Council crews and contractors who mow road banks keep asking us for a radio-controlled four-wheel-drive lawn mower, so that nobody has to walk a slope behind a machine. It has to drive on 30 degree banks at 3.5 km/h or better and stay put when parked there. It should cut at least 480 mm per pass. One cutting height is enough, somewhere from 60 to 80 mm. The banks have rounded tops of about 1.5 m radius, and it mustn't hang up on them. Expect wet grass, dust and stones. Crews work four hours at a stretch with no mains on site, though they do carry fuel cans. The operator may stand 100 m away, and if the radio drops out the machine must stop and stay stopped.

It goes through a 900 mm gate and into a van bay 1,200 mm long and 550 mm high. Keep it under 150 kg for their ramps. I want 1,400 W of wheel drive in total, the cutter at 3,000 rpm, and 24 V electrics to suit the chargers they own. People will shove it while it's parked, so allow for 300 N by hand, sideways high up or forwards from behind.

We'd build about 400 a year. Material, bought parts and our labour should come in under 2,500 euro. We're a sheet-metal and welding shop with two fitters for this line, and there's no money for moulds or casting patterns: a few hundred euro of tooling for any one piece is the limit.

**Design reasoning**

## What a 30 degree bank asks

I size for 130 kg. Straight up the bank the pull is 130 × 9.81 × sin 30° = 638 N. At a wheel radius of 182.5 mm that is 116 N m, or 29 N m per wheel. Rolling drag at a tenth of the load on the tyres adds about 5.

Turning is harder, because the wheels don't steer. With a friction of 0.6, the tyres scrub sideways with 765 N at half the 705 mm wheelbase. Across the 722 mm track that costs about 34 N m per wheel. On the bank the tyres press less and it is about 30, on top of the 34 for the climb, so a turn there asks up to about 64 N m for short spells, though at 0.6 the tyres would slip before that. Standing still already takes tan 30° = 0.577, and wet grass often gives less than 0.6: the mower could slide into someone. The wheels need bolt-on spikes, which add width. How many, how long and how they bolt on has still to be worked out, then proved by a pull test there.

## Where the energy comes from, and how it reaches the wheels

| Choice | Option | Result |
|---|---|---|
| Energy | Battery only | 1.4 kW for the wheels and an assumed 1.3 kW for the cutter take 10.8 kWh in 4 h, about 72 kg of lithium cells at 150 Wh/kg; the machine passes 150 kg |
| | **Petrol engine, generator, small battery** | 18 + 5 + 8 = 31 kg, refilled from a can |
| Wheel drive | One 700 W motor a side, with chains | Fewer motors, but two chains to guard and tension in wet grass |
| | **A gearmotor at each wheel** | Four identical bought units, their gears enclosed |
| Cutter | Rigid bar | A stone stops the whole rotor against the crankshaft |
| | **Two swinging blades** | A struck blade folds back |
| Chassis | Tube frame with a separate housing | Two structures to weld |
| | **Folded deck that is both** | One sheet, four short corner welds |

The cost aim settles the last row. It also favours brushed motors, and a fixed cutter with no lifting gear.

## Four wheel drives

Each gearmotor is 24 V, 350 W, 2,700 rpm and 45:1. The wheel turns at 60 rpm, which is 4.1 km/h. It gives 48 N m rated and 90 N m peak, against 34 straight up and 64 in a turn. If spikes raise the friction from 0.6 to 1.0, a turn on the bank asks about 30 / 0.6 + 34 = 84 N m, so turning on them is to be tested. Spur gears run back, so each armature has a spring-applied brake: 2 N m × 45 = 90 N m at the wheel, against 29 needed.

The armature sits 43 mm above the wheel shaft, so the motor reaches inward over the deck. An 8 mm bracket carries it on the skirt. At a 3 g bump the wheel load is 957 N. It acts 64 mm from the inner bearing, with the bearings 39.5 mm apart, so the outer 6006 sees 957 × 64 / 39.5 = 1.55 kN. Its static rating is about 8 kN.

## A cutter straight on the crankshaft

The engine gives about 13 N m at 3,000 rpm, which is the speed wanted, so the cutter needs no gearing. The stack below the deck top sets the cutting height: 160 − 8 (shaft shoulder) − 22 (pulley) − 44 (hub) − 8 (carrier) − 3 (washer) − 5.8 (bush) = 69 mm.

The blades pivot at a radius of 200 mm and cut 544 mm. However they swing, their corners stay within a 550 mm circle, 10 mm inside the skirts. Each blade pulls with 0.132 kg × 314² × 0.23 m = 3.0 kN. On a hardened bush 26 mm across and a 5 mm blade, that is 23 MPa. The bush has a ramped flange that skids over stones, with the M12 bolt head sunk in it.

## A deck that carries wheels and blades

The skirts reach 110 mm down, below the lowest part of the cutter, and leave 50 mm to the ground. The wheels stand 72 mm outside them and try to spread them. So the end lips run 50 mm further down the skirts as gussets and are welded to them. I estimate 140 MPa at 3 g, still to be tested. Spikes bear outside the tyres, at least half a tyre's width or 46 mm further out. On hard ground that makes 140 × 118 / 72 = 229 MPa, close to the yield point of 235, so there they must come off. Slit rubber flaps close the front and rear against stones.

## Pieces and how we make them

At 400 a year, laser and press brake need no tooling. Every fold has an inside radius of one thickness.

| Pieces | Material | Process and what it asks |
|---|---|---|
| Deck | S235, 4 mm | Laser, fold, weld; round reliefs where folds meet |
| Motor brackets | S235, 8 mm | Laser; upper holes tapped |
| Flap strips, generator plate, battery clamp | S235, 4 mm | Laser, flat |
| Guard feet | S235, 8 mm | Laser, flat |
| Guard rails, cross tube | S235 tube, 25 × 2 | Bend at one radius; saw and cope; weld |
| Hood, box, panel cover, battery tray, belt covers | DC01, 1.5 mm | Laser, fold, powder coat |
| Shelf | Galvanised DX51D, 1.5 mm | Laser, fold |
| Blade carrier, hub and cutter washers | S355, 8 and 4 mm | Laser; pivots tapped |
| Blades, pivot bushes | 42CrMo4 | Laser or turn, then harden |
| Wheel hubs, cutter hub, pulleys | C45 | Turn, broach |
| Flaps | EPDM, 4 mm | Steel-rule die |
| Rating plate; controller board | Aluminium; FR4 | Laser; bought-in board process |

## Power, cables and stopping

An SPZ belt on 100 and 71 mm pulleys turns the 1,000 W generator at 4,200 rpm. It runs under the deck in a folded cover. The generator gives 36 A at 28 V. The motors take 4 × 19 = 76 A at full rating, so two 12 V 12 Ah batteries supply the other 40 A. If they give half their capacity at that rate, this lasts about nine minutes.

The main leads are 16 mm². Motors, generator and engine plug into coded, sealed sockets in the box's front wall. The antenna leaves the steel box and ends behind the engine's plastic cowl.

The stop button cuts the supply to every coil, so the brakes set and the contactor drops. A second contact earths the magneto. Neither needs the controller. At 100 m a plain receiver would leave stopping to the controller, which alone reads its serial signal. So the receiver has its own relay in the coil supply, which drops out on lost signal until reset by hand, at some cost. The coils draw 4 × 0.42 + 0.25 + 2 × 0.08 = 2.1 A, and the relay switches 5.

## Assembly and service

- Clinch nuts go into the deck first, so nobody holds a loose nut underneath.
- Then come brackets, engine and pulley, generator and belt, cutter hub, belt covers, and the cutter built on the bench.
- The electrical box is wired on the bench and bolted down. Guard, gearmotors, hood and wheels follow.
- The blade carrier comes off with four bolts. The panel leads hang in loops, so the cover lifts off with them connected.

## Check against the brief

| Target | Verdict |
|---|---|
| 30° bank, 3.5 km/h | Torque and speed met while the battery helps the generator: 34 of 48 N m, 4.1 km/h rated. On the generator alone the speed is missed, at about 3.2 km/h. Grip missed on wet grass for want of spikes; dry grip, tipping and the engine's oil supply at that tilt to be tested |
| Parked on the bank | Missed on wet grass: the brakes hold, 90 against 29 N m, but the tyres may slide until the spikes are worked out and tested. A 300 N shove downhill asks a grip of (638 + 300) / 1,104 = 0.85, above the 0.6 assumed, so the spikes must give that too |
| Cut 480 mm, height 60 to 80 mm | Met: 544 and 69 mm |
| 1.5 m crest | To be tested: on hard ground with unloaded tyres the skirts clear by about 13 mm. How much of that the tyres lose by squashing and sinking in must be measured |
| 900 mm gate | Met without spikes: 814 mm over the tyres, which leaves 43 mm a side for them and for room to steer |
| Van bay 1,200 × 550 mm | Met: 1,076 mm to the rear flap; 485 mm with the throttle lever upright |
| 150 kg | Met without spikes: 130 kg, which leaves 20 for them |
| 1,400 W, 3,000 rpm, 24 V | Met: 4 × 350 W, the cutter on the crankshaft at 3,000 rpm, two 12 V batteries in series. Whether the crews' chargers suit lead-acid batteries and the 5 A XLR socket is to be asked |
| Four hours without mains | To be tested; the tank holds about 1.2 litres, so expect several refills |
| 100 m range, stop on lost signal | To be tested with the relay and the controller's firmware |
| 300 N shove | One guard foot alone bears it, at 194 of 235 MPa; the deck under it, the guard as a whole and the box to be tested |
| Stones, wet and dust | To be tested |
| 2,500 euro | Not costed: material, bought parts and the fitters' hours must be added up before release. Served by the one-piece deck, fixed cutting height, brushed motors and four identical drives |
| Tooling limit | Not costed; no moulds or patterns, but the flap's steel-rule die, the broaches and the drilling and welding jigs are still to be priced |

Weak spots, all of them open:

- Over a sharp edge the skirts ground once the two slopes differ by about 17 degrees. If the buyer's banks have such edges, the skirts need more ground clearance.
- Long climbs drain the battery: straight up a 30 degree bank the motors draw about 76 × 34 / 48 = 54 A, and the generator gives 36. Half the battery's capacity fills that gap for 6 / 18 h = 20 minutes. Then 1,000 W of the 54 × 24 = 1,296 W leave about 4.1 × 1,000 / 1,296 = 3.2 km/h. Unless the buyer confirms that climbs are shorter, with time to recharge between them, it needs a larger generator.
- The guard is for branches and hands, not for a roll-over: the front of the cowl's crown stands about 24 mm above the rails. Overturned, the blades could run on in the open, so past 60 degrees, twice the bank, a damped tilt switch cuts the receiver's supply, and the receiver's relay breaks the coil supply. That angle is to be tested. The cutter has no brake, so its run-down must be timed as well.
- Only the front pair of guard legs is tied across, so one leg may take the whole shove: 300 N × 304 mm = 91 N m at the deck. Each foot is 8 mm thick and has two bolts 44 mm apart, which take 91 / 0.044 = 2,070 N each. Over the 38 mm from tube to bolt that bends half the 76 mm foot to 2,070 × 38 / (38 × 8² / 6) = 194 MPa, below the yield point of 235. At 4 mm it would be four times as much, and the foot would yield before the tube. The deck under it is only 4 mm and must still be checked for the same load.

The model that follows has no spikes yet. They must go in before its release.

design.py (build123d, millimetres) builds the pieces and their assembly, and ends with product, the parts list, where each made piece names the folder of its shop programs. Its other words: bodies: what moves as one, the first standing still; joins: how the copies of a body hold; joints: a tree, each at 0 in the pose drawn; holds_by: the pair that keeps a setting, or hand, or load; stops: copies that meet at the end of a range; couples: gears, screws, belts and cables; rolls: how it runs on the floor; cables: drawn only; order: each copy with the way it comes from, and how far; show: about six seconds of the product at work; along: threaded on before the wire is fixed; in_place: wound, tied or threaded where it sits; yearly: how many are made in a year; spec: the ratings, loads, sizes and flows of such a product; drives: what moves each axis; unit: two parts of one bought reducer or screw. Part 1 of 4:

FILE: design.py
"""Radio-controlled four-wheel slope mower. The engine end is the front (-y); +x is the machine's left side."""
from functools import cache
from math import cos, hypot, radians, sin, sqrt, tan

from build123d import *


# Stock and holes
PLATE, THICK_PLATE, SHEET = 4, 8, 1.5  # every fold has an inside radius of one thickness
CLEAR = {3: 3.4, 4: 4.5, 5: 5.5, 6: 6.6, 8: 9}
CLINCH = {3: (4.2, 6.3, 1.5), 4: (5.4, 7.9, 2), 5: (6.4, 8.7, 2), 6: (8.7, 11, 4), 8: (10.5, 12.7, 5.5)}  # hole, body, height
HEXAGON = {5: (8, 3.5), 6: (10, 4), 8: (13, 5.3), 9.5: (14, 6), 12: (18, 7.5)}  # across flats, head
FLANGED = {5: (11.8, 5.4), 6: (14.2, 6.6), 8: (18, 8.1), 9.5: (21, 9)}  # DIN 6921: flange, head
LOCK_NUT = {5: (4.7, 6.2), 6: (5.2, 7), 12: (10.8, 14.4)}  # ISO 7040: hexagon, overall
PAN_HEAD = {3: (5.6, 2.4), 4: (8, 3.1), 5: (9.5, 3.7)}
SUNK_HEAD_D, SUNK_SOCKET = 26.9, (8, 4.3)  # ISO 10642 M12: across flats and depth of the socket
SIDES = (1, -1)  # left, right

# Wheels: tiller size 3.50-8
WHEELBASE, TRACK, TYRE_D, TYRE_W = 705, 722, 365, 92
AXLE_Z = TYRE_D / 2
LUGS, LUG_DRAFT, SIDEWALL_RIBS, CROWN_R, SHOULDER_R = 12, 10, 7, 163, 152
LUG_TOP = [(44, 5), (39, 10), (15, 10), (7, 16), (-3, 50), (-22, 50), (-14, 14), (-10, 0)]  # half a lug: along the tread, across it
TREAD_PANEL = [(18, 21), (48, 21), (43, 40), (13, 40)]
DIMPLE_D, DIMPLE_PITCH, DIMPLE_DEPTH, PANEL_RIBS, PANEL_RIB_PITCH, PANEL_RIB_AT, MOULD_SEAM = 4.5, 7, 1, 6, 4, (30.5, 30.5), 0.8
RIM_D, RIM_SEAT_D, RIM_WELL_D, RIM_W, RIM_SHEET = 224, 202, 182, 80, 2
HUB_TURN = (-20, -15, 10, 35)  # front left, rear left, front right, rear right
TREAD_TURN = (9, 5, 15, 12)
HUB_FLANGE_D, HUB_FLANGE, HUB_BOSS_D, HUB_L, HUB_PCD, HUB_BOLTS = 80, 10, 44, 24, 64, 4
HUB_WASHER_D, HUB_WASHER_HOLE = 34, 10
VALVE_R, VALVE_Z, VALVE_D = 80, -9, 8  # a bent valve on the inner side
SPLINES, SPLINE_MINOR, SPLINE_MAJOR, SPLINE_W, SPLINE_TIP_PLAY, SPLINE_FLANK_PLAY = 6, 21, 25, 5, 0.3, 0.08  # ISO 14 spline 6 x 21 x 25 on the wheel shafts
SHAFT_PLAY, LEAD_IN = 0.03, 1

# Deck
DECK_W, DECK_FRONT, DECK_REAR, DECK_TOP, SKIRT = 578, -430, 495, 160, 110  # front and rear: where the flat top ends
LIP, LIP_ANGLE, LIP_BOLT = 28, 73, 13  # along the lip's flat
CORNER_RELIEF = 6  # radius where the folds of skirt and lip meet
GUSSET, GUSSET_TOE, GUSSET_R, SEAM_GAP = 50, 8, 20, 1.5  # behind the flaps each lip runs down the skirts and is welded to them
TAIL_Y, TAIL_ANGLE = 485, 30  # the skirts clear a crest of 1.3 m radius, and their rear corners are cut back for the foot of a bank
FLAP_W, FLAP_H, FLAP_T, FLAP_ABOVE, FLAP_CORNER, FINGERS, SLIT_W, SLIT_L = 550, 118, 4, 13, 3, 10, 1.5, 85
STRIP_L, STRIP_W, FLAP_BOLTS, FLAP_PITCH = 534, 28, 7, 83

# Gearmotors, measured from the output axis and the bracket's outer face
MOTOR_D, MOTOR_OFFSET, MOTOR_RING, MOTOR_CAN, MOTOR_CAP, CAP_RIBS = 101, 43, 22, 56, 14, 20
LUG_D, LUG_H, UPPER_LUG, LOWER_LUG, SKIRT_BOLT = 18, 22, (62, -2), (42, -46), (55, -90)
BRACKET_W, BRACKET_ABOVE, BRACKET_BELOW, SADDLE_R, CASE_PILOT_D = 150, 18, 105, 53, 46
PINION_D, FIRST_RATIO, COUNTER_PINION_D, SECOND_RATIO = 8.4, 7.5, 15, 6  # 12 : 90 teeth of module 0.7, 12 : 72 of module 1.25
FIRST_CENTRES, SECOND_CENTRES = PINION_D * (1 + FIRST_RATIO) / 2, COUNTER_PINION_D * (1 + SECOND_RATIO) / 2
COUNTER_Y = (SECOND_CENTRES**2 - FIRST_CENTRES**2 + MOTOR_OFFSET**2) / (2 * MOTOR_OFFSET)
COUNTER_AT = (-sqrt(SECOND_CENTRES**2 - COUNTER_Y**2), COUNTER_Y)
CASE_FLOOR, CASE_SPLIT, CASE_WALL, FIRST_STAGE, SECOND_STAGE, OUTPUT_BEARING_Z = 6, 16, 4, (7, 15), (16, 32), 33
ROTOR_BEARING_Z, COUNTER_BEARING_Z = (-2, -88), (-2, OUTPUT_BEARING_Z)
BRAKE_D, BRAKE_Z, BRAKE_DISC_D, BRAKE_DISC_Z = 80, (-24, -8), 60, (-21, -18)
MOUNT_X = DECK_W / 2 + THICK_PLATE
SHOULDER_Z = TRACK / 2 - RIM_SHEET - HUB_FLANGE - MOUNT_X
LEAD_TURN = (235, 20, 125, -20)  # where each motor's lead leaves its end cap

# Guard
TUBE_D, TUBE_WALL, RAIL_X, RAIL_FRONT, RAIL_SPAN, RAIL_LEG, RAIL_SLOPE, RAIL_R = 25, 2, 240, -455, 542, 142, 18, 55
CROSS_Z, COPE_R, COPE_EAR, VENT_D = 98, 12.75, 6, 4
FOOT_SIZE, FOOT_REACH, FOOT_PITCH, FOOT_HOLE = (72, 76), 38, 44, 11  # two bolts, so that one foot bears the whole shove; the holes take up the welded guard's tolerance

# Engine, measured from the crankshaft and the deck
CRANK_Y, ENGINE_PCD, ENGINE_FEET, ENGINE_PILOT_D = -62, 203, (20, 160, 270), 80  # foot and pilot
CRANK_D, CRANK_L, CRANK_KEY, CRANK_KEYWAY, CRANK_THREAD = 25, 80, (8, 7, 56), (4, 3.3), 9.5  # DIN 6885 key, 3/8-24 UNF
HEAD_AT, HEAD_Y = (32, 100), -213
COWL_BASE, COWL_TOP, BADGE_D, MESH_PITCH, MESH_HOLE = 170, 281, 84, 9.5, 7
SHOULDER_LINE = [(0, -224), (44, -222), (78, -210), (100, -175), (119, -110), (127, -40), (126, 30), (117, 85), (85, 125), (45, 142), (0, 146)]
SKIRT_LINE = [(0, -190), (32, -188), (56, -180), (76, -152), (104, -100), (122, -36), (125, 30), (117, 85), (85, 125), (45, 142), (0, 146)]
LEDGE_LINE = [(0, -214), (36, -211), (62, -199), (85, -167), (106, -108), (116, -40), (118, 30), (111, 83), (81, 121), (43, 139), (0, 143)]
DOME_LINE = [(0, -192), (22, -187), (45, -168), (70, -130), (94, -72), (107, -12), (110, 40), (101, 84), (75, 117), (40, 135), (0, 139)]
BULGE_LINE = [(0, -152), (17, -149), (37, -137), (57, -108), (77, -62), (91, -12), (97, 34), (91, 74), (68, 105), (36, 124), (0, 128)]
CROWN_LINE = [(0, -104), (12, -103), (26, -96), (38, -78), (51, -48), (65, -13), (76, 25), (74, 60), (57, 89), (30, 107), (0, 111)]
SHROUD_SECTIONS = [(SKIRT_LINE, COWL_BASE, 0), (SHOULDER_LINE, 233, 6.4), (SHOULDER_LINE, 240, 6.4), (LEDGE_LINE, 245, 4.6), (DOME_LINE, 251, 4)]  # outline, height, tilt
DOME_SECTIONS = [SHROUD_SECTIONS[-1], (BULGE_LINE, 269, 2), (CROWN_LINE, COWL_TOP, 0)]
MESH_FIELD = [(24, -181), (27, -135), (35, -95), (47, -48), (60, -5), (78, 28), (106, 58), (108, 20), (104, -20), (92, -70), (68, -130), (44, -167)]
FILLER_AT, FILLER_CAP_D, TANK_Y, TANK_TOP, STARTER_AT, DIPSTICK_AT, HANDLE_AT = (80, 123), 58, 94, 226, (-92, 108), (-150, 42), (-86, 108)
GOVERNOR_X, GOVERNOR_SHAFT_L, HANDLE_Z, FILLER_Z, DIPSTICK_Z, STARTER_Z = 138, 42, 236, 270, 182, 40
CHEEK_AT, NOSE_RING_Y, NOSE_RING_D, PLUG_SHIELD_AT = (66, -170, 188), -170, 30, (-36, -216, 146)
SPEED_PIVOT, SPEED_PIN, CABLE_CLAMP, STOP_SCREW_Y, GOVERNOR_SHAFT, LINK_Z = (-49, 102), (-64, 81), (-6, 72), -19, (22, 74), 143  # (y, z) on the governor's side

# Belt drive and generator
SHAFT_SHOULDER, PULLEY_L, PULLEY_RIM, PULLEY_BOSS_D = 8, 22, 16, 45
SHAFT_D, GENERATOR_KEY, SHAFT_KEYWAY = 20, (6, 6, 18), (3.5, 2.8)  # DIN 6885: key, depths in shaft and hub
ENGINE_PULLEY_D, GENERATOR_PULLEY_D, BELT_CENTRES = 100, 71, 246  # datum diameters for an SPZ 762 belt
BELT_W, BELT_H, BELT_ABOVE_DATUM, GROOVE_DEPTH = 9.7, 8, 2, 11  # ISO 4183 SPZ
GROOVE_ANGLE = {ENGINE_PULLEY_D: 38, GENERATOR_PULLEY_D: 34}
GROOVE_ROOT = {d: BELT_W - 2 * GROOVE_DEPTH * tan(radians(angle / 2)) for d, angle in GROOVE_ANGLE.items()}
GENERATOR_Y = CRANK_Y + BELT_CENTRES
GENERATOR_D, GENERATOR_H, GENERATOR_PCD, GENERATOR_PILOT_D = 130, 110, 80, 50
SLIDE_SIZE, SLIDE_BOLTS, BELT_OPENING = (230, 130), (200, 64), 80
SLIDE_IN, SLIDE_OUT = 15, 25  # to lay the belt, and to take it up
SLIDE_Y = GENERATOR_Y + (SLIDE_OUT - SLIDE_IN) / 2
PAN_W, PAN_DEPTH, PAN_FRONT, PAN_REAR, PAN_BRIM, PAN_SPLIT, PAN_BOLT_X, PAN_BOLT_Y, NOSE_BOLT_Y = 123, 44, -124, 305, 25, 1, 75, (-45, 81, 290), -93

# Cutter, at this model's fixed cutting height
CUT_WIDTH, PIVOT_R, BLADE_T, BLADE_W, BEVEL_ANGLE, BEVEL_LAND, BEVEL_L = 550, 200, 5, 46, 30, 0.5, 50
CUTTER_HUB_L, SPIGOT_D, SPIGOT_L = 44, 36, 7
BUSH_D, BUSH_BORE, BUSH_L, BUSH_CHAMFER, PIVOT_PLAY, THRUST_WASHER = 26, 12.2, 5.8, 0.3, 0.6, (13, 37, 3)  # ISO 7093 washer
SKID_D, SKID_T, SKID_RAMP, BUSH_ROOT = 42, 4, (5, 3), 0.5  # the bush's flange, its ramp across and high, and the fillet at its root
CARRIER_END_R = 22
CARRIER_EDGE = [(PIVOT_R, CARRIER_END_R), (110, 43), (0, 46), (-48, 37), (-90, 19), (-145, 10), (-PIVOT_R, CARRIER_END_R)]
PULLEY_TOP = DECK_TOP - SHAFT_SHOULDER
CARRIER_TOP = PULLEY_TOP - PULLEY_L - CUTTER_HUB_L
BUSH_Z = CARRIER_TOP - THICK_PLATE - THRUST_WASHER[2] - BUSH_L

# Hood, measured from its front edge on the deck
HOOD_Y, HOOD_L, HOOD_W, HOOD_H, HOOD_FOOT, HOOD_FRONT_LIP, HOOD_REAR_LIP = 110, 163, 452, 262, 40, 86, 52
NOTCH_MOUTH, NOTCH_BACK, NOTCH_DEPTH = 274, 230, 18
HOOD_BOLT_X, HOOD_BOLT_Y = 249, (23, 142)
VENTS, VENT_PITCH, VENT_W, VENT_L, VENT_AT, EDGING = 5, 20, 9, 70, (80, 52), 0.8
LEAD_SLOT_W = 12  # the last vent runs out through the foot, so that the hood lifts off the rear motor's lead
THROTTLE_AT, THROTTLE_PEG, THROTTLE_W, THROTTLE_ARM, THROTTLE_LEAN, THROTTLE_SWING = (126, 247), 22, 30, 70, 34, 68
RATING_SIZE, RATING_T, RATING_AT = (96, 66), 0.5, (108, 219)

# Electrical box, measured from its front wall on the deck
BOX_Y, BOX_L, BOX_W, BOX_H, BOX_LIP, PANEL_DROP, PANEL_ANGLE = 276, 203, 356, 265, 22, 80, 53
TAB_W, TAB_X, TAB_Y, TAB_WASHER, RELIEF = 30, 199, (22, 178), (8.4, 24, 2), 2  # ISO 7093 washer
COVER_SCREW_X, TOP_SCREW_Y, PANEL_SCREW_Y, BACK_SCREW_Z, COVER_HOLE = 166, (32, 112), 52, (24, 150), 6.5
CONTROL_Y, BUTTON_X, BUTTON_HOLE, SWITCH_X, SWITCH_HOLE, SWITCH_SCREWS = 48, (75, 25, -25), 22.5, 128, 23, 42
METER_X, METER_SIZE, METER_CUTOUT = -96, (61, 32), (56, 27)
SOCKET_AT, SOCKET_D, SOCKET_HOLE, SOCKET_SCREWS = (-96, 89), 23.6, 24.2, 42
DRIP_LIP = 14  # the cover laps over the front wall
SIDE_HOLE_D, SIDE_HOLES = 4, {1: ((102, 230), (56, 185), (112, 157)), -1: ((119, 209), (58, 182), (105, 170), (44, 148))}
SHELF_Z, SHELF_L, SHELF_LIP, SHELF_REAR_LIP, SHELF_EAR, SHELF_SCREW_DROP, SHELF_SIDE_SCREW_Y, SHELF_FRONT_SCREW_X = 135, 110, 24, 14, 56, 13, 96, 130
FAN_Z, FAN_SIZE, FAN_T, FAN_SCREWS = 200, 80, 25, 71.5  # it blows outward
FILTER_AT, FILTER_SIZE, FILTER_CUTOUT, FILTER_T, LOUVRES = (134, 60), 72, 64, 8, 6  # the air comes in low, beside the hood's vents
ANTENNA_AT, ANTENNA_THREAD, ANTENNA_THREAD_L, ANTENNA_FLATS, ANTENNA_D, ANTENNA_REACH = (52, 241), 12, 10, 17, 6, 190  # M12 x 1
PLUG_SIZE, PLUG_GRIP, PLUG_NOSE, SOCKET_L, SOCKET_INSIDE, SOCKET_FLANGE = (24, 18), 20, 14, 24, 8, 3
SOCKET_OUT, CODING = SOCKET_L - SOCKET_INSIDE - SHEET, {"Motor": 5, "Generator": -5, "Engine": 0}  # where each kind of plug has its rib
WALL_SOCKET_X, WALL_SOCKET_Z = (58, 92, 126), 182  # generator or engine, front motor, rear motor
LINE_PLUG_AT = ((140, -26, 194), (-128, 40, 169))  # of the front motors' leads
CLIP_AT, CLIP_HOLE, CLIP_W, CLIP_RISE = ((136, -140), (128, 76), (-157, -140), (-128, 96)), 6.5, 4.6, 9  # cable ties on the deck
RELAY_AT, RECEIVER_AT, RECEIVER_SCREWS = ((-62, 245), (-96, 245)), (-150, 220), 52
TILT_SWITCH_AT = (-123.5, 245)
FUSES_AT, FUSE_WAYS, FUSE_PITCH, FUSE_SCREWS = ((118, 243), (118, 212)), (4, 2), (15, 30), 92  # switched circuits, charging circuits
GEAR_X, GEAR_Y, GEAR_SCREWS = 142, 64, 60  # breaker and contactor on the shelf
BOARD_SIZE, BOARD_T, BOARD_Y, BOARD_HOLE, BOARD_HOLES, BOARD_PROP_Y, STANDOFF_L = (220, 104), 2, 56, 3.2, (105, 90), -7.5, 10
BRIDGE_X, MOTOR_PLUG_Y = {"front left": 25, "rear left": 87, "front right": -21, "rear right": -83}, 46
INLET_X, INLET_Y, PLUG_Y = 54, {"plus": 32, "minus": 7.5}, -29.5  # a pair of terminals for each side
BOARD_PLUGS = {"receiver": -97, "coils": -72, "brakes": 16, "fan": 33.5, "panel": 44.5, "control": 73}
BATTERY, BATTERY_GAP, BATTERY_Y, BATTERY_POST = (151, 98, 95), 8, 422.5, (60, 30)  # 12 V 12 Ah
TRAY_LIP, CLAMP_SIZE, TIE_PITCH = 16, (150, 40), 22  # the clamp clears the posts whichever way round a battery stands
PAD_SIZE, PAD_FITTED, PAD_PITCH = (60, 36, 6), 4, 80  # foam, squeezed by a third

BOTTOM = (Align.CENTER, Align.CENTER, Align.MIN)
TOP = (Align.CENTER, Align.CENTER, Align.MAX)
OVER = Rot(180, 0, 0)


# ---------------------------------------------------------------- features


def place(origin, z, x=None):
    """A place whose z axis points that way."""
    return Location(Plane(origin, x_dir=x, z_dir=z))


def polar(radius, angle):
    return radius * cos(radians(angle)), radius * sin(radians(angle))


def block(xs, ys, zs, radius=0, mode=Mode.ADD):
    """A block between these bounds, its edges rounded."""
    with BuildPart() as tool:
        with Locations(tuple(sum(span) / 2 for span in (xs, ys, zs))):
            Box(*(abs(b - a) for a, b in (xs, ys, zs)))
        if radius:
            fillet(tool.edges(), radius)
    add(tool.part, mode=mode)


def rod(d, z0, z1, places=((0, 0, 0),), mode=Mode.ADD):
    """Cylinders along z from z0 to z1, at each place."""
    with Locations(*places), Locations((0, 0, min(z0, z1))):
        Cylinder(d / 2, abs(z1 - z0), align=BOTTOM, mode=mode)


def bore(d, z0, z1, places=((0, 0, 0),)):
    rod(d, z0, z1, places, Mode.SUBTRACT)


def turned(points, mode=Mode.ADD):
    """Revolves the (radius, z) outline about z."""
    with BuildSketch(Plane.XZ) as profile:
        with BuildLine():
            Polyline(*points, close=True)
        make_face()
    revolve(profile.sketch, Axis.Z, mode=mode)


def edge_flange(middle, out, turn, width, straight, t, angle=90):
    """Folds a flange from a sheet's edge. middle lies on the outside face, where the sheet runs toward out and bends toward turn."""
    plane = Plane(middle, x_dir=out, z_dir=Vector(out).cross(Vector(turn)))
    run = Vector(*polar(straight, angle))
    with BuildSketch(plane) as section:
        with BuildLine():
            outside = CenterArc((0, 2 * t), 2 * t, -90, angle)
            inside = CenterArc((0, 2 * t), t, -90, angle)
            Polyline(outside @ 1, outside @ 1 + run, inside @ 1 + run, inside @ 1)
            Line(outside @ 0, inside @ 0)
        make_face()
    extrude(section.sketch, width / 2, both=True)


def keyway(d, key, depths, z0, z1):
    """A broached keyway toward +x."""
    block((0, d / 2 + depths[1]), (-key[0] / 2, key[0] / 2), (z0, z1), mode=Mode.SUBTRACT)


def key_seat(d, key, depths, z):
    """A milled key seat toward +x, its middle at z."""
    with BuildSketch(Plane((d / 2 - depths[0], 0, z), x_dir=(0, 0, 1), z_dir=(1, 0, 0))) as seat:
        SlotOverall(key[2], key[0])
    extrude(seat.sketch, d, mode=Mode.SUBTRACT)


def spline_teeth(major, width):
    """The teeth of a straight-sided spline, seen from its end."""
    with BuildSketch() as teeth:
        with PolarLocations(0, SPLINES // 2, angular_range=180):
            Rectangle(major + 1, width)
        Circle(major / 2, mode=Mode.INTERSECT)
    return teeth.sketch


def barbs(half_width, z, length=8):
    """Two barbs that spring out behind a sheet's far face at z."""
    with BuildSketch(Plane.XZ) as section:
        Polygon((-half_width, z - 6), (half_width, z - 6), (half_width + 1, z), (-half_width - 1, z), align=None)
    extrude(section.sketch, length / 2, both=True)


def hull(*circles):
    """The outline round circles (x, y, radius), given anticlockwise."""
    touches = []
    for (x0, y0, r0), (x1, y1, r1) in zip(circles, circles[1:] + circles[:1]):
        along = Vector(x1 - x0, y1 - y0).normalized()
        lean = (r0 - r1) / hypot(x1 - x0, y1 - y0)
        out = along * lean + Vector(along.Y, -along.X) * sqrt(1 - lean**2)
        touches.append((Vector(x0, y0) + out * r0, Vector(x1, y1) + out * r1))
    with BuildSketch() as outline:
        with BuildLine():
            for (a, b), (c, _) in zip(touches, touches[1:] + touches[:1]):
                Line(a, b)
                TangentArc(b, c, tangent=b - a)
        make_face()
    return outline.sketch


def inside(polygon, x, y):
    sides = zip(polygon, polygon[1:] + polygon[:1])
    return sum((y0 > y) != (y1 > y) and x < x0 + (y - y0) * (x1 - x0) / (y1 - y0) for (x0, y0), (x1, y1) in sides) % 2


def four(pitch_x, pitch_y, y=0):
    return [(sx * pitch_x / 2, y + sy * pitch_y / 2, 0) for sx in SIDES for sy in SIDES]


def ring_of(pcd, count, start=0):
    return [(*polar(pcd / 2, start + 360 * k / count), 0) for k in range(count)]


def row(count, pitch):
    return [(k - (count - 1) / 2) * pitch for k in range(count)]


# ---------------------------------------------------------------- places

DECK = Pos(0, 0, DECK_TOP)
ENGINE = Pos(0, CRANK_Y, DECK_TOP)
GENERATOR = Pos(0, GENERATOR_Y, DECK_TOP + PLATE)
HOOD = Pos(0, HOOD_Y, DECK_TOP)
BOX = Pos(0, BOX_Y, DECK_TOP)
SHELF = BOX * Pos(0, 0, SHELF_Z)
BOARD = SHELF * Pos(0, BOARD_Y, STANDOFF_L - SHEET)
CARRIER = Pos(0, CRANK_Y, CARRIER_TOP - THICK_PLATE)
PIVOTS = [Pos(0, CRANK_Y, BUSH_Z) * Rot(0, 0, turn) * Pos(PIVOT_R, 0, 0) for turn in (0, 180)]
CORNERS = [(side, end * WHEELBASE / 2) for side in SIDES for end in (-1, 1)]
DRIVES = [place((side * MOUNT_X, y, AXLE_Z), (side, 0, 0), (0, side, 0)) for side, y in CORNERS]  # z toward the wheel, y up
MOTORS = [drive * Pos(0, MOTOR_OFFSET, 0) for drive in DRIVES]
SHAFTS = [drive * Rot(0, 0, turn) for drive, turn in zip(DRIVES, HUB_TURN)]
HUBS = [shaft * Pos(0, 0, SHOULDER_Z) for shaft in SHAFTS]
RIMS = [hub * Pos(0, 0, HUB_FLANGE + RIM_SHEET) for hub in HUBS]
TYRES = [place((side * TRACK / 2, y, AXLE_Z), (1, 0, 0), (0, 1, 0)) * Rot(0, 0, turn) for (side, y), turn in zip(CORNERS, TREAD_TURN)]
UPPER_LUGS, LOWER_LUGS, SKIRT_BOLTS = ([(side * x, y, 0) for side in SIDES] for x, y in (UPPER_LUG, LOWER_LUG, SKIRT_BOLT))
DECK_ENDS = ((DECK_FRONT, -1), (DECK_REAR, 1))
LIPS = [Pos(0, y, DECK_TOP - 2 * PLATE) * Rot(0, 0, 90 + 90 * way) * Rot(LIP_ANGLE, 0, 0) * Pos(0, -LIP_BOLT, 2 * PLATE) for y, way in DECK_ENDS]  # z outward, y up
SLITS = row(FINGERS - 1, FLAP_W / FINGERS)
FLAP_HOLES = [(x, 0, 0) for x in row(FLAP_BOLTS, FLAP_PITCH)]
FEET = [Pos(side * RAIL_X, y, DECK_TOP) * Rot(0, 0, turn) for side in SIDES for y, turn in ((RAIL_FRONT, 90), (RAIL_FRONT + RAIL_SPAN, -90))]
FOOT_HOLES = [(FOOT_REACH, y, 0) for y in row(2, FOOT_PITCH)]
FOOT_BOLTS = [foot * Pos(at) for foot in FEET for at in FOOT_HOLES]
ENGINE_HOLES = [(*polar(ENGINE_PCD / 2, angle), 0) for angle in ENGINE_FEET]
PAN_HOLES, NOSE_HOLES = ([(side * PAN_BOLT_X, y, 0) for side in SIDES for y in ys] for ys in (PAN_BOLT_Y, [NOSE_BOLT_Y]))
SLIDE_HOLES = four(*SLIDE_BOLTS, SLIDE_Y)
HOOD_HOLES = [(side * HOOD_BOLT_X, y, 0) for side in SIDES for y in HOOD_BOLT_Y]
TAB_HOLES = [(side * TAB_X, y, 0) for side in SIDES for y in TAB_Y]
TIE_HOLES = [(0, y, 0) for y in row(2, TIE_PITCH)]
TRAY = Pos(0, BATTERY_Y, DECK_TOP)
BATTERIES = [TRAY * Rot(0, 0, turn) * Pos((BATTERY[0] + BATTERY_GAP) / 2, 0, SHEET) for turn in (0, 180)]
FIRST_VENT_Y, LAST_VENT_Y = (HOOD_Y + VENT_AT[0] + side * (VENTS - 1) * VENT_PITCH / 2 for side in (-1, 1))
EDGINGS = [place((side * HOOD_W / 2, LAST_VENT_Y, DECK_TOP + VENT_AT[1]), (side, 0, 0), (0, 0, 1)) for side in SIDES]
CABLE_TIES = [Pos(x, y, DECK_TOP) for x, y in CLIP_AT]
LINE_PLUGS = [place(at, (0, -1, 0), (1, 0, 0)) for at in LINE_PLUG_AT]  # z toward the motor
THROTTLE = place((HOOD_W / 2, *THROTTLE_AT), (1, 0, 0), (0, 1, 0))  # on the hood: x rearward, y up
RATING = place((-HOOD_W / 2, *RATING_AT), (-1, 0, 0), (0, -1, 0))


def box_corners(inset):
    """(y, z) of the panel's upper and lower edge, that far inside the cover's outer face."""
    brow = (BOX_L - PANEL_DROP / tan(radians(PANEL_ANGLE)) - inset * tan(radians(PANEL_ANGLE / 2)), BOX_H - inset)
    knee = (BOX_L - inset, BOX_H - PANEL_DROP - inset * tan(radians(45 - PANEL_ANGLE / 2)))
    return brow, knee


DOWN_PANEL = Vector(0, *polar(1, -PANEL_ANGLE))
OUT_OF_PANEL = Vector(0, *polar(1, 90 - PANEL_ANGLE))
PANEL = place((0, *box_corners(0)[0]), OUT_OF_PANEL, (1, 0, 0))  # on the box: y down the slope
COVER_SCREWS = [
    spot
    for x in (COVER_SCREW_X, -COVER_SCREW_X)
    for spot in (*(Pos(x, y, BOX_H) for y in TOP_SCREW_Y), PANEL * Pos(x, PANEL_SCREW_Y, 0), *(place((x, BOX_L, z), (0, 1, 0)) for z in BACK_SCREW_Z))
]
BUTTONS = [PANEL * Pos(x, CONTROL_Y, 0) for x in BUTTON_X]
SWITCH, METER, SOCKET = PANEL * Pos(SWITCH_X, CONTROL_Y, 0), PANEL * Pos(METER_X, CONTROL_Y, 0), Pos(*SOCKET_AT, BOX_H)
SWITCH_HOLES = [(0, y, 0) for y in row(2, SWITCH_SCREWS)]
SOCKET_HOLES = [(x, 0, 0) for x in row(2, SOCKET_SCREWS)]
SHELF_SCREWS = [
    *(place((side * BOX_W / 2, SHELF_SIDE_SCREW_Y, SHELF_Z - SHELF_SCREW_DROP), (side, 0, 0)) for side in SIDES),
    *(place((side * SHELF_FRONT_SCREW_X, 0, SHELF_Z - SHELF_SCREW_DROP), (0, -1, 0)) for side in SIDES),
]


def on_wall(x, z):
    """On the inside of the box's front wall: z rearward, y down."""
    return place((x, SHEET, z), (0, 1, 0), (1, 0, 0))


FAN = place((0, 0, FAN_Z), (0, -1, 0), (1, 0, 0))
FAN_HOLES = four(FAN_SCREWS, FAN_SCREWS)
FILTERS = [place((side * FILTER_AT[0], 0, FILTER_AT[1]), (0, -1, 0), (1, 0, 0)) for side in SIDES]
WALL_SOCKETS = [place((side * x, 0, WALL_SOCKET_Z), (0, -1, 0), (1, 0, 0)) for x in WALL_SOCKET_X for side in SIDES]
GENERATOR_MOUTH, ENGINE_MOUTH, *MOTOR_MOUTHS = (BOX * socket * Pos(0, 0, SOCKET_OUT) for socket in WALL_SOCKETS)
ANTENNA, RECEIVER, TILT_SWITCH = on_wall(*ANTENNA_AT), on_wall(*RECEIVER_AT), on_wall(*TILT_SWITCH_AT)
RELAYS, FUSES = ([on_wall(*at) for at in spots] for spots in (RELAY_AT, FUSES_AT))
FUSE_HOLES = [(x, 0, 0) for x in row(2, FUSE_SCREWS)]
RECEIVER_HOLES = [(0, y, 0) for y in row(2, RECEIVER_SCREWS)]
WALL_SCREWS = [*RELAYS, *(fuses * Pos(at) for fuses in FUSES for at in FUSE_HOLES), TILT_SWITCH]
RECEIVER_SPOTS = [RECEIVER * Pos(at) for at in RECEIVER_HOLES]
BREAKER, CONTACTOR = (Pos(side * GEAR_X, GEAR_Y, 0) for side in SIDES)  # on the shelf
GEAR_HOLES = [(0, y, 0) for y in row(2, GEAR_SCREWS)]
GEAR_SPOTS = [gear * Pos(at) for gear in (BREAKER, CONTACTOR) for at in GEAR_HOLES]
BOARD_SPOTS = [(x, y, 0) for x in row(3, BOARD_HOLES[0]) for y in row(2, BOARD_HOLES[1])] + [(side * INLET_X, y, 0) for side in SIDES for y in (BOARD_HOLES[1] / 2, BOARD_PROP_Y)]
EAR = 3  # thickness of the screw ears of the bought switchgear


# ---------------------------------------------------------------- chassis


def make_deck():
    """Chassis and blade housing in one; its origin is on the top face, midway between the axles. Clinch nuts take every bolt but the engine's."""
    bend, middle, lip_w = 2 * PLATE, (DECK_FRONT + DECK_REAR) / 2, DECK_W - 2 * (PLATE + SEAM_GAP)
    flare = (SKIRT - bend - PLATE) / tan(radians(LIP_ANGLE))
    with BuildPart() as deck:
        block((bend - DECK_W / 2, DECK_W / 2 - bend), (DECK_FRONT, DECK_REAR), (-PLATE, 0))
        for side in SIDES:
            edge_flange((side * (DECK_W / 2 - bend), middle, 0), (side, 0, 0), (0, 0, -1), DECK_REAR - DECK_FRONT - 2 * CORNER_RELIEF, PLATE, PLATE)
            with BuildSketch(Plane.YZ.offset(side * (DECK_W - PLATE) / 2)):
                with Locations((middle, -bend - PLATE)):
                    Trapezoid(DECK_REAR - DECK_FRONT + 2 * (bend + flare), SKIRT - bend - PLATE, LIP_ANGLE, align=(Align.CENTER, Align.MAX))
                with Locations((TAIL_Y, -SKIRT)):
                    Rectangle(SKIRT, SKIRT, rotation=TAIL_ANGLE, align=(Align.MIN, Align.MAX), mode=Mode.SUBTRACT)
            extrude(amount=PLATE / 2, both=True)
        for y, way in DECK_ENDS:
            edge_flange((0, y, 0), (0, way, 0), (0, 0, -1), DECK_W - 2 * (bend + CORNER_RELIEF), PLATE, PLATE, LIP_ANGLE)
        down = DECK.inverse()
        with BuildSketch(*[Plane(down * lip * Pos(0, LIP_BOLT - LIP, 0)) for lip in LIPS]) as lips:
            with Locations((0, -GUSSET)):
                Rectangle(lip_w, GUSSET + LIP - PLATE, align=(Align.CENTER, Align.MIN))
                Trapezoid(lip_w - 2 * GUSSET_TOE, GUSSET, 45, align=(Align.CENTER, Align.MIN), mode=Mode.SUBTRACT)
            fillet(lips.vertices().group_by(Axis.Y)[1], GUSSET_R)
        extrude(amount=-PLATE)
        bore(2 * CORNER_RELIEF, -PLATE, 0, four(DECK_W - 2 * bend, DECK_REAR - DECK_FRONT, middle))
        steps = [Pos(side * (DECK_W - PLATE) / 2, y - way * CORNER_RELIEF, -bend - PLATE) for side in SIDES for y, way in DECK_ENDS]
        steps += [down * lip * Pos(side * (DECK_W / 2 - bend - CORNER_RELIEF), LIP_BOLT - PLATE, -PLATE / 2) for side in SIDES for lip in LIPS]
        fillet([deck.edges().sort_by_distance(at.position)[0] for at in steps], CORNER_RELIEF / 2)
        bore(CLINCH[6][0], -PLATE, 0, [down * lip * Pos(at) for lip in LIPS for at in FLAP_HOLES])
        bore(CLINCH[8][0], -THICK_PLATE - PLATE, 0, [down * drive * Pos(at) for drive in DRIVES for at in LOWER_LUGS + SKIRT_BOLTS])
        bolts = [*FOOT_BOLTS, *(HOOD * Pos(at) for at in HOOD_HOLES), *(BOX * Pos(at) for at in TAB_HOLES)]
        bore(CLINCH[8][0], -PLATE, 0, [down * bolt for bolt in bolts] + [Pos(at) for at in SLIDE_HOLES])
        bore(CLINCH[6][0], -PLATE, 0, [down * TRAY * Pos(at) for at in TIE_HOLES] + [Pos(at) for at in PAN_HOLES + NOSE_HOLES])
        bore(CLEAR[8], -PLATE, 0, [down * ENGINE * Pos(at) for at in ENGINE_HOLES])
        bore(CLIP_HOLE, -PLATE, 0, [down * tie for tie in CABLE_TIES])
        bore(ENGINE_PILOT_D + 1, -PLATE, 0, [(0, CRANK_Y, 0)])
        with BuildSketch():
            with Locations((0, SLIDE_Y)):
                RectangleRounded(BELT_OPENING, BELT_OPENING + SLIDE_IN + SLIDE_OUT, 10)
        extrude(amount=-PLATE, mode=Mode.SUBTRACT)
    return deck.part


def bracket_blank():
    with BuildPart() as blank:
        with BuildSketch() as outline:
            with Locations((0, (BRACKET_ABOVE - BRACKET_BELOW) / 2)):
                RectangleRounded(BRACKET_W, BRACKET_ABOVE + BRACKET_BELOW, 12)
            with Locations((0, MOTOR_OFFSET)):
                Circle(SADDLE_R, mode=Mode.SUBTRACT)
            Circle(CASE_PILOT_D / 2 + 0.25, mode=Mode.SUBTRACT)
            fillet([v for v in outline.vertices() if v.Y > -CASE_PILOT_D / 4 and abs(v.X) < SADDLE_R], 4)
        extrude(amount=THICK_PLATE)
        bore(CLEAR[8], 0, THICK_PLATE, LOWER_LUGS + SKIRT_BOLTS)
    return blank.part


def make_motor_bracket():
    """Stands on the skirt and cradles the gear case's pilot; its origin is on the wheel's axis. The holes above the deck are tapped M8."""
    with BuildPart() as bracket:
        add(bracket_blank())
        bore(8, 0, THICK_PLATE, UPPER_LUGS)
    return bracket.part


def make_flap():
    with BuildPart() as flap:
        with BuildSketch():
            with Locations((0, FLAP_ABOVE - FLAP_H / 2)):
                RectangleRounded(FLAP_W, FLAP_H, FLAP_CORNER)
            with Locations(*[(x, FLAP_ABOVE - FLAP_H) for x in SLITS]):
                SlotOverall(2 * SLIT_L, SLIT_W, rotation=90, mode=Mode.SUBTRACT)
        extrude(amount=FLAP_T)
        bore(CLEAR[6], 0, FLAP_T, FLAP_HOLES)
    return flap.part


def make_flap_strip():
    with BuildPart() as strip:
        with BuildSketch():
            RectangleRounded(STRIP_L, STRIP_W, 10)
        extrude(amount=PLATE)
        bore(CLEAR[6], 0, PLATE, FLAP_HOLES)
    return strip.part


def make_guard_rail():
    """Its origin is the foot of the front leg."""
    top = RAIL_LEG + RAIL_SPAN * tan(radians(RAIL_SLOPE))
    with BuildPart() as rail:
        with BuildLine(Plane.YZ) as path:
            FilletPolyline((0, 0), (0, RAIL_LEG), (RAIL_SPAN, top), (RAIL_SPAN, 0), radius=RAIL_R)
        with BuildSketch():
            Circle(TUBE_D / 2)
            Circle(TUBE_D / 2 - TUBE_WALL, mode=Mode.SUBTRACT)
        sweep(path=path.line)
    return rail.part


def make_cross_tube():
    """Coped to the rails' legs at both ends."""
    with BuildPart() as tube:
        with BuildSketch(Plane.YZ):
            Circle(TUBE_D / 2)
            Circle(TUBE_D / 2 - TUBE_WALL, mode=Mode.SUBTRACT)
        extrude(amount=RAIL_X - COPE_EAR, both=True)
        bore(2 * COPE_R, -TUBE_D, TUBE_D, [(side * RAIL_X, 0, 0) for side in SIDES])
        bore(VENT_D, -TUBE_D, 0)  # lets the air out in welding
    return tube.part


def make_guard_foot():
    with BuildPart() as foot:
        with BuildSketch():
            with Locations((FOOT_REACH / 2, 0)):
                RectangleRounded(*FOOT_SIZE, 10)
        extrude(amount=THICK_PLATE)
        bore(FOOT_HOLE, 0, THICK_PLATE, FOOT_HOLES)
        bore(CLEAR[5], 0, THICK_PLATE)  # vents and drains the rail
    return foot.part


# ---------------------------------------------------------------- hood and box


def make_hood():
    bend, x = 2 * SHEET, HOOD_W / 2
    with BuildPart() as hood:
        with BuildSketch(Plane.XY.offset(HOOD_H)):
            with Locations((0, HOOD_L / 2)):
                Rectangle(HOOD_W - 2 * bend, HOOD_L)
            Polygon((-NOTCH_MOUTH / 2, 0), (NOTCH_MOUTH / 2, 0), (NOTCH_BACK / 2, NOTCH_DEPTH), (-NOTCH_BACK / 2, NOTCH_DEPTH), align=None, mode=Mode.SUBTRACT)
        extrude(amount=-SHEET)
        for side in SIDES:
            edge_flange((side * (x - bend), HOOD_L / 2, HOOD_H), (side, 0, 0), (0, 0, -1), HOOD_L - 2 * bend, HOOD_H - 2 * bend, SHEET)
            edge_flange((side * (x - SHEET), HOOD_L / 2, bend), (0, 0, -1), (side, 0, 0), HOOD_L - 2 * bend, HOOD_FOOT - SHEET, SHEET)
            for y, way, lip in ((bend, -1, HOOD_FRONT_LIP), (HOOD_L - bend, 1, HOOD_REAR_LIP)):
                edge_flange((side * x, y, HOOD_H / 2), (0, way, 0), (-side, 0, 0), HOOD_H - 2 * bend, lip - bend, SHEET)
        with BuildSketch(Plane.YZ):
            with Locations(VENT_AT), GridLocations(VENT_PITCH, 1, VENTS, 1):
                SlotOverall(VENT_L, VENT_W, rotation=90)
            with Locations((LAST_VENT_Y - HOOD_Y, 0)):
                SlotOverall(2 * VENT_AT[1] + VENT_L, LEAD_SLOT_W, rotation=90)
        extrude(amount=x + HOOD_FOOT, both=True, mode=Mode.SUBTRACT)
        bore(CLEAR[8] + 1, 0, SHEET, HOOD_HOLES)
        bore(CLEAR[6], -SHEET, 0, [THROTTLE, THROTTLE * Pos(0, -THROTTLE_PEG, 0)])
    return hood.part


def make_rating_plate():
    with BuildPart() as plate:
        with BuildSketch():
            RectangleRounded(*RATING_SIZE, 2)
        extrude(amount=RATING_T)
    return plate.part


def make_box_body():
    """Front wall and both sides, with lips that carry the cover."""
    bend, x = 2 * SHEET, BOX_W / 2
    brow, knee = box_corners(SHEET + bend)
    wall = brow[1] - RELIEF
    with BuildPart() as body:
        block((bend - x, x - bend), (0, SHEET), (0, wall))
        for side in SIDES:
            edge_flange((side * (x - bend), 0, wall / 2), (side, 0, 0), (0, 1, 0), wall, RELIEF, SHEET)
            with BuildSketch(Plane.YZ.offset(side * (x - SHEET / 2))):
                Polygon((bend + RELIEF, 0), (knee[0], 0), knee, brow, (bend + RELIEF, brow[1]), align=None)
                with Locations(*[(y, 0) for y in TAB_Y]):
                    Rectangle(TAB_W, 2 * bend, mode=Mode.SUBTRACT)
                    with GridLocations(TAB_W + RELIEF, 1, 2, 1):
                        SlotOverall(2 * (bend + RELIEF), RELIEF, rotation=90, mode=Mode.SUBTRACT)
            extrude(amount=SHEET / 2, both=True)
            edges = (((bend + RELIEF, brow[1]), brow, (0, 0, 1)), (brow, knee, OUT_OF_PANEL), (knee, (knee[0], 0), (0, 1, 0)))
            for a, b, out in edges:
                edge_flange((side * x, (a[0] + b[0]) / 2, (a[1] + b[1]) / 2), out, (-side, 0, 0), hypot(b[0] - a[0], b[1] - a[1]), BOX_LIP - bend, SHEET)
            for y in TAB_Y:
                edge_flange((side * (x - SHEET), y, bend), (0, 0, -1), (side, 0, 0), TAB_W, TAB_X - x - SHEET, SHEET)
        rod(TAB_W, 0, SHEET, TAB_HOLES)
        bore(CLEAR[8] + 1, 0, SHEET, TAB_HOLES)
        bore(CLINCH[5][0], -2 * SHEET, 0, COVER_SCREWS)
        bore(COVER_HOLE, -SHEET, 0, SHELF_SCREWS)
        bore(CLINCH[5][0], -SHEET, 0, WALL_SCREWS)
        bore(CLINCH[3][0], -SHEET, 0, RECEIVER_SPOTS)
        bore(CLINCH[4][0], -SHEET, 0, [FAN * Pos(at) for at in FAN_HOLES])
        bore(FAN_SIZE - 4, -SHEET, 0, [FAN])
        bore(ANTENNA_THREAD + 0.4, -SHEET, 0, [ANTENNA])
        bore(SIDE_HOLE_D, -SHEET, 0, [place((side * x, y, z), (side, 0, 0)) for side in SIDES for y, z in SIDE_HOLES[side]])
        for spots, size in ((FILTERS, (FILTER_CUTOUT, FILTER_CUTOUT)), (WALL_SOCKETS, [length + 0.6 for length in PLUG_SIZE])):
            with BuildSketch(*[Plane(spot) for spot in spots]):
                RectangleRounded(*size, 1)
            extrude(amount=-SHEET, mode=Mode.SUBTRACT)
    return body.part


def make_panel_cover():
    bend = 2 * SHEET
    brow, knee = box_corners(0)
    upper, lower = bend * tan(radians(PANEL_ANGLE / 2)), bend * tan(radians(45 - PANEL_ANGLE / 2))
    slope = PANEL_DROP / sin(radians(PANEL_ANGLE))
    with BuildPart() as cover:
        block((-BOX_W / 2, BOX_W / 2), (1, brow[0] - upper), (BOX_H - SHEET, BOX_H))
        edge_flange((0, 1, BOX_H), (0, -1, 0), (0, 0, -1), BOX_W, DRIP_LIP - bend, SHEET)
        edge_flange((0, brow[0] - upper, BOX_H), (0, 1, 0), (0, 0, -1), BOX_W, slope - upper - lower, SHEET, PANEL_ANGLE)
        edge_flange(Vector(0, *knee) - DOWN_PANEL * lower, DOWN_PANEL, -OUT_OF_PANEL, BOX_W, knee[1] - lower - 1, SHEET, 90 - PANEL_ANGLE)
        bore(COVER_HOLE, -SHEET, 0, COVER_SCREWS)
        bore(BUTTON_HOLE, -SHEET, 0, BUTTONS)  # IEC 60947-5-1, 22 mm
        bore(SWITCH_HOLE, -SHEET, 0, [SWITCH])
        bore(CLEAR[5], -SHEET, 0, [SWITCH * Pos(at) for at in SWITCH_HOLES])
        bore(SOCKET_HOLE, -SHEET, 0, [SOCKET])
        bore(CLINCH[3][0], -SHEET, 0, [SOCKET * Pos(at) for at in SOCKET_HOLES])
        with BuildSketch(Plane(METER)):
            RectangleRounded(*METER_CUTOUT, 1)
        extrude(amount=-SHEET, mode=Mode.SUBTRACT)
    return cover.part


def make_shelf():
    """Its ears stand well back from the box's corners, where the sides can spring to them."""
    bend, x, front = 2 * SHEET, BOX_W / 2 - SHEET, SHEET
    with BuildPart() as shelf:
        block((bend - x, x - bend), (front + bend, SHELF_L - bend), (-SHEET, 0))
        for side in SIDES:
            edge_flange((side * (x - bend), SHELF_L - bend - SHELF_EAR / 2, 0), (side, 0, 0), (0, 0, -1), SHELF_EAR, SHELF_LIP - bend, SHEET)
        for y, way, lip in ((front + bend, -1, SHELF_LIP), (SHELF_L - bend, 1, SHELF_REAR_LIP)):
            edge_flange((0, y, 0), (0, way, 0), (0, 0, -1), 2 * (x - bend), lip - bend, SHEET)
        bore(CLINCH[5][0], -2 * SHEET, 0, [Pos(0, 0, -SHELF_Z) * screw for screw in SHELF_SCREWS])
        bore(CLINCH[5][0], -SHEET, 0, GEAR_SPOTS)
        bore(CLINCH[3][0], -SHEET, 0, [Pos(0, BOARD_Y, 0) * Pos(at) for at in BOARD_SPOTS])
    return shelf.part


def make_battery_tray():
    half = (BATTERY[0] + BATTERY_GAP / 2, BATTERY[1] / 2)
    with BuildPart() as tray:
        Box(2 * half[0], 2 * half[1], SHEET, align=BOTTOM)
        for side in SIDES:
            edge_flange((side * half[0], 0, 0), (side, 0, 0), (0, 0, 1), 2 * half[1], TRAY_LIP - 2 * SHEET, SHEET)
            edge_flange((0, side * half[1], 0), (0, side, 0), (0, 0, 1), 2 * half[0], TRAY_LIP - 2 * SHEET, SHEET)
        bore(CLEAR[6], 0, SHEET, TIE_HOLES)
    return tray.part


def make_battery_clamp():
    with BuildPart() as clamp:
        with BuildSketch():
            RectangleRounded(*CLAMP_SIZE, 10)
        extrude(amount=PLATE)
        bore(CLEAR[6], 0, PLATE, TIE_HOLES)
    return clamp.part


def make_controller_board():
    with BuildPart() as board:
        Box(*BOARD_SIZE, BOARD_T, align=BOTTOM)
        bore(BOARD_HOLE, 0, BOARD_T, BOARD_SPOTS)
    return board.part


# ---------------------------------------------------------------- hubs, belt drive and cutter


def chamfered_bore(d, z0, z1):
    """The inner side of a turned outline, from z1 back to z0."""
    return [(d / 2 + LEAD_IN, z1), (d / 2, z1 - LEAD_IN), (d / 2, z0 + LEAD_IN), (d / 2 + LEAD_IN, z0)]


def make_wheel_hub():
    """The flange's back is z = 0; the boss centres the rim."""
    flange, boss, c = HUB_FLANGE_D / 2, HUB_BOSS_D / 2, LEAD_IN
    with BuildPart() as hub:
        turned([(flange - c, 0), (flange, c), (flange, HUB_FLANGE - c), (flange - c, HUB_FLANGE), (boss, HUB_FLANGE), (boss, HUB_L - c), (boss - c, HUB_L), *chamfered_bore(SPLINE_MINOR, 0, HUB_L)])
        extrude(spline_teeth(SPLINE_MAJOR, SPLINE_W), HUB_L, mode=Mode.SUBTRACT)
        bore(8, 0, HUB_FLANGE, ring_of(HUB_PCD, HUB_BOLTS))
    return hub.part


def make_hub_washer():
    return make_ring(HUB_WASHER_HOLE, HUB_WASHER_D, PLATE)


def make_cutter_washer():  # spans the hub's bore under the crank bolt
    return make_ring(HUB_WASHER_HOLE, HUB_WASHER_D, THICK_PLATE)

def make_cutter_hub():
    """The face that carries the blade carrier is z = 0."""
    flange, boss, spigot, c = HUB_FLANGE_D / 2, HUB_BOSS_D / 2, SPIGOT_D / 2, LEAD_IN
    with BuildPart() as hub:
        turned([(spigot - c, -SPIGOT_L), (spigot, c - SPIGOT_L), (spigot, 0), (flange - c, 0), (flange, c), (flange, HUB_FLANGE - c), (flange - c, HUB_FLANGE), (boss, HUB_FLANGE), (boss, CUTTER_HUB_L - c), (boss - c, CUTTER_HUB_L), *chamfered_bore(CRANK_D, -SPIGOT_L, CUTTER_HUB_L)])
        keyway(CRANK_D, CRANK_KEY, CRANK_KEYWAY, -SPIGOT_L, CUTTER_HUB_L)
        bore(8, 0, HUB_FLANGE, ring_of(HUB_PCD, HUB_BOLTS))
    return hub.part


def pulley(datum_d, bore_d, key, depths):
    """The face against the shaft's shoulder is z = 0."""
    rim, boss, middle, c = datum_d / 2 + BELT_ABOVE_DATUM, PULLEY_BOSS_D / 2, PULLEY_RIM / 2, LEAD_IN
    root = GROOVE_ROOT[datum_d] / 2
    with BuildPart() as wheel:
        turned([(rim - c, 0), (rim, c), (rim, PULLEY_RIM - c), (rim - c, PULLEY_RIM), (boss, PULLEY_RIM), (boss, PULLEY_L - c), (boss - c, PULLEY_L), *chamfered_bore(bore_d, 0, PULLEY_L)])
        turned([(rim, middle - BELT_W / 2), (rim - GROOVE_DEPTH, middle - root), (rim - GROOVE_DEPTH, middle + root), (rim, middle + BELT_W / 2)], Mode.SUBTRACT)
        keyway(bore_d, key, depths, 0, PULLEY_L)
    return wheel.part


def make_engine_pulley():
    return pulley(ENGINE_PULLEY_D, CRANK_D, CRANK_KEY, CRANK_KEYWAY)


def make_generator_pulley():
    return pulley(GENERATOR_PULLEY_D, SHAFT_D, GENERATOR_KEY, SHAFT_KEYWAY)


def make_belt():  # one section all round, though it bulges to fill the small pulley's groove
    outer, half = ENGINE_PULLEY_D / 2 + BELT_ABOVE_DATUM, BELT_W / 2
    narrow = half - BELT_H * tan(radians(GROOVE_ANGLE[ENGINE_PULLEY_D] / 2))
    path = hull((0, 0, ENGINE_PULLEY_D / 2), (0, BELT_CENTRES, GENERATOR_PULLEY_D / 2)).face().outer_wire()
    start = Plane(path @ 0, x_dir=(0, 0, 1), z_dir=path % 0)
    out = 1 if start.y_dir.dot(path @ 0 - Vector(0, BELT_CENTRES / 2)) > 0 else -1
    with BuildPart() as belt:
        with BuildSketch(start):
            with BuildLine():
                top, bottom = out * (outer - ENGINE_PULLEY_D / 2), out * (BELT_ABOVE_DATUM - BELT_H)
                Polyline((-half, top), (half, top), (narrow, bottom), (-narrow, bottom), close=True)
            make_face()
        sweep(path=path)
    return belt.part


def make_generator_plate():
    """Slides on the deck to tension the belt."""
    with BuildPart() as plate:
        with BuildSketch():
            RectangleRounded(*SLIDE_SIZE, 10)
            with GridLocations(*SLIDE_BOLTS, 2, 2):
                SlotCenterToCenter(SLIDE_IN + SLIDE_OUT, CLEAR[8], rotation=90, mode=Mode.SUBTRACT)
        extrude(amount=PLATE)
        bore(GENERATOR_PILOT_D + 0.5, 0, PLATE)
        bore(CLEAR[6], 0, PLATE, ring_of(GENERATOR_PCD, 4, 45))
    return plate.part


def belt_pan(end, holes):
    """Runs from the crankshaft to its end wall, and comes off with the cutter in place. It hangs under the deck; its brims' upper face is z = 0."""
    bend, x, way = 2 * SHEET, PAN_W / 2, 1 if end > CRANK_Y else -1
    ys = (CRANK_Y + way * PAN_SPLIT / 2, end - way * bend)
    middle, length = sum(ys) / 2, abs(ys[1] - ys[0])
    with BuildPart() as pan:
        block((bend - x, x - bend), ys, (-PAN_DEPTH, SHEET - PAN_DEPTH))
        for side in SIDES:
            edge_flange((side * (x - bend), middle, -PAN_DEPTH), (side, 0, 0), (0, 0, 1), length, PAN_DEPTH - 2 * bend, SHEET)
            edge_flange((side * (x - SHEET), middle, -bend), (0, 0, 1), (side, 0, 0), length, PAN_BRIM - bend, SHEET)
        edge_flange((0, ys[1], -PAN_DEPTH), (0, way, 0), (0, 0, 1), PAN_W - 2 * bend, PAN_DEPTH - bend - 1, SHEET)
        bore(CLEAR[6] + 0.9, -SHEET, 0, holes)
        bore(HUB_BOSS_D + 6, -PAN_DEPTH, 0, [(0, CRANK_Y, 0)])
    return pan.part


def make_belt_cover():
    return belt_pan(PAN_REAR, PAN_HOLES)


def make_belt_cover_nose():
    return belt_pan(PAN_FRONT, NOSE_HOLES)


def make_blade_carrier(pivot_hole=12):  # the pivots are tapped M12
    with BuildPart() as carrier:
        with BuildSketch() as outline:
            with BuildLine():
                for way in SIDES:
                    edge = [(way * x, way * y) for x, y in CARRIER_EDGE]
                    for k in (0, 2, 4):
                        ThreePointArc(*edge[k : k + 3])
                    ThreePointArc(edge[-1], (-way * (PIVOT_R + CARRIER_END_R), 0), (-way * PIVOT_R, -way * CARRIER_END_R))
            make_face()
        extrude(amount=THICK_PLATE)
        bore(SPIGOT_D + 0.4, 0, THICK_PLATE)
        bore(CLEAR[8], 0, THICK_PLATE, ring_of(HUB_PCD, HUB_BOLTS))
        bore(pivot_hole, 0, THICK_PLATE, ring_of(2 * PIVOT_R, 2))
    return carrier.part


BLADE_L = round(sqrt((CUT_WIDTH / 2 - PIVOT_R - PIVOT_PLAY / 2) ** 2 - (BLADE_W / 2) ** 2))  # its corners stay within the tip circle however it swings


def blade_blank():
    with BuildPart() as blank:
        with BuildSketch():
            Circle(BLADE_W / 2)
            Rectangle(BLADE_L, BLADE_W, align=(Align.MIN, Align.CENTER))
        extrude(amount=BLADE_T)
        bore(BUSH_D + PIVOT_PLAY, 0, BLADE_T)
    return blank.part


def make_blade():
    """Its origin is the pivot; the edge toward -y leads and is ground from above."""
    rise = BLADE_T - BEVEL_LAND
    with BuildPart() as blade:
        add(blade_blank())
        with BuildSketch(Plane.YZ.offset(BLADE_L - BEVEL_L)):
            with Locations((-BLADE_W / 2, BEVEL_LAND)):
                Polygon((0, 0), (rise / tan(radians(BEVEL_ANGLE)), rise), (0, rise), align=None)
        extrude(amount=BEVEL_L, mode=Mode.SUBTRACT)
    return blade.part


def make_pivot_bush():
    """The blade lies on its flange at z = 0. The flange skids over stones, and the pivot bolt's head is sunk in it."""
    barrel, skid, hole, c = BUSH_D / 2, SKID_D / 2, BUSH_BORE / 2, BUSH_CHAMFER
    with BuildPart() as bush:
        turned([(SUNK_HEAD_D / 2, -SKID_T), (skid - SKID_RAMP[0], -SKID_T), (skid, SKID_RAMP[1] - SKID_T), (skid, 0), (barrel, 0), (barrel, BUSH_L - c), (barrel - c, BUSH_L), (hole, BUSH_L), (hole, SUNK_HEAD_D / 2 - hole - SKID_T)])
        fillet(bush.edges().filter_by(GeomType.CIRCLE).filter_by_position(Axis.Z, 0, 0).sort_by(SortBy.RADIUS)[0], BUSH_ROOT)
    return bush.part


# ---------------------------------------------------------------- bought: wheel


def make_tyre():
    """Its axis is z; the stems of the lugs point anticlockwise."""
    half, seat, bead, lip, tread = TYRE_W / 2, RIM_SEAT_D / 2, RIM_W / 2 - 6, RIM_D / 2 + 1, TYRE_D / 2
    tangent = lambda radius: Plane((radius, 0, 0), x_dir=(0, 1, 0), z_dir=(1, 0, 0))
    top = LUG_TOP + [(u, -w) for u, w in LUG_TOP[-2::-1]]
    cells = [(DIMPLE_PITCH * (i + j % 2 / 2), DIMPLE_PITCH * (0.6 + j * cos(radians(30)))) for i in range(-3, 7) for j in range(7)]
    dimples = [Vector(sqrt(tread**2 - u**2 - w**2), u, way * w) for u, w in cells if all(inside(top, u + du, w + dw) for du, dw, _ in ring_of(DIMPLE_D + 1, 6)) for way in SIDES]
    with BuildPart() as lug:
        with BuildSketch(tangent(tread + 1)):
            Polygon(*top, align=None)
        extrude(amount=SHOULDER_R - tread - 8, taper=-LUG_DRAFT)
        Sphere(tread, rotation=(0, 0, 180), mode=Mode.INTERSECT)
        Box(TYRE_D + 2, TYRE_D, TYRE_W, mode=Mode.INTERSECT)
        bore(DIMPLE_D, -DIMPLE_DEPTH, DIMPLE_DEPTH, [place(at, at) for at in dimples])
        add(Pos(0, 0, -MOULD_SEAM / 2) * Rot(0, 0, 180) * make_ring(TYRE_D - MOULD_SEAM, TYRE_D + 2, MOULD_SEAM), mode=Mode.SUBTRACT)
    with BuildPart() as panels:
        with BuildSketch(tangent(SHOULDER_R - 12)):
            for way in SIDES:
                Polygon(*[(u, way * w) for u, w in TREAD_PANEL[::way]], align=None)
                with Locations((PANEL_RIB_AT[0], way * PANEL_RIB_AT[1])), GridLocations(PANEL_RIB_PITCH, 1, PANEL_RIBS, 1):
                    Rectangle(PANEL_RIB_PITCH / 3, PANEL_RIB_AT[1], rotation=way * 15, mode=Mode.SUBTRACT)
        extrude(amount=30)
        Sphere(CROWN_R - DIMPLE_DEPTH, rotation=(0, 0, 180), mode=Mode.SUBTRACT)
    with BuildPart() as rib:
        with BuildSketch(Plane.YZ.offset(lip + 3)):
            Polygon((-9, half - 10), (9, half - 10), (4, half - 3), (-4, half - 3), align=None)
        extrude(amount=SHOULDER_R - lip - 9)
        mirror(about=Plane.XY)
    with BuildPart() as tyre:
        side = [(seat, bead), (lip, bead), (lip + 1, half - 2), (lip + 5, half - 2), (lip + 9, half - 8), (SHOULDER_R - 13, half - 7), (SHOULDER_R - 8, half - 1), (SHOULDER_R, half - 1), (tread, half - 15)]
        turned([(r, -z) for r, z in side[::-1]] + side)
        Sphere(CROWN_R, mode=Mode.INTERSECT)
        rod(2 * CROWN_R + MOULD_SEAM, -MOULD_SEAM, MOULD_SEAM)
        bore(RIM_SEAT_D, -half, half)
        turned(tube_outline(0), Mode.SUBTRACT)
        with PolarLocations(0, LUGS):
            add(panels.part, mode=Mode.SUBTRACT)
            add(lug.part)
        with PolarLocations(0, SIDEWALL_RIBS, start_angle=10):
            add(rib.part)
    return tyre.part


VALVE = place((0, -VALVE_R, VALVE_Z), (0, -1, 0))
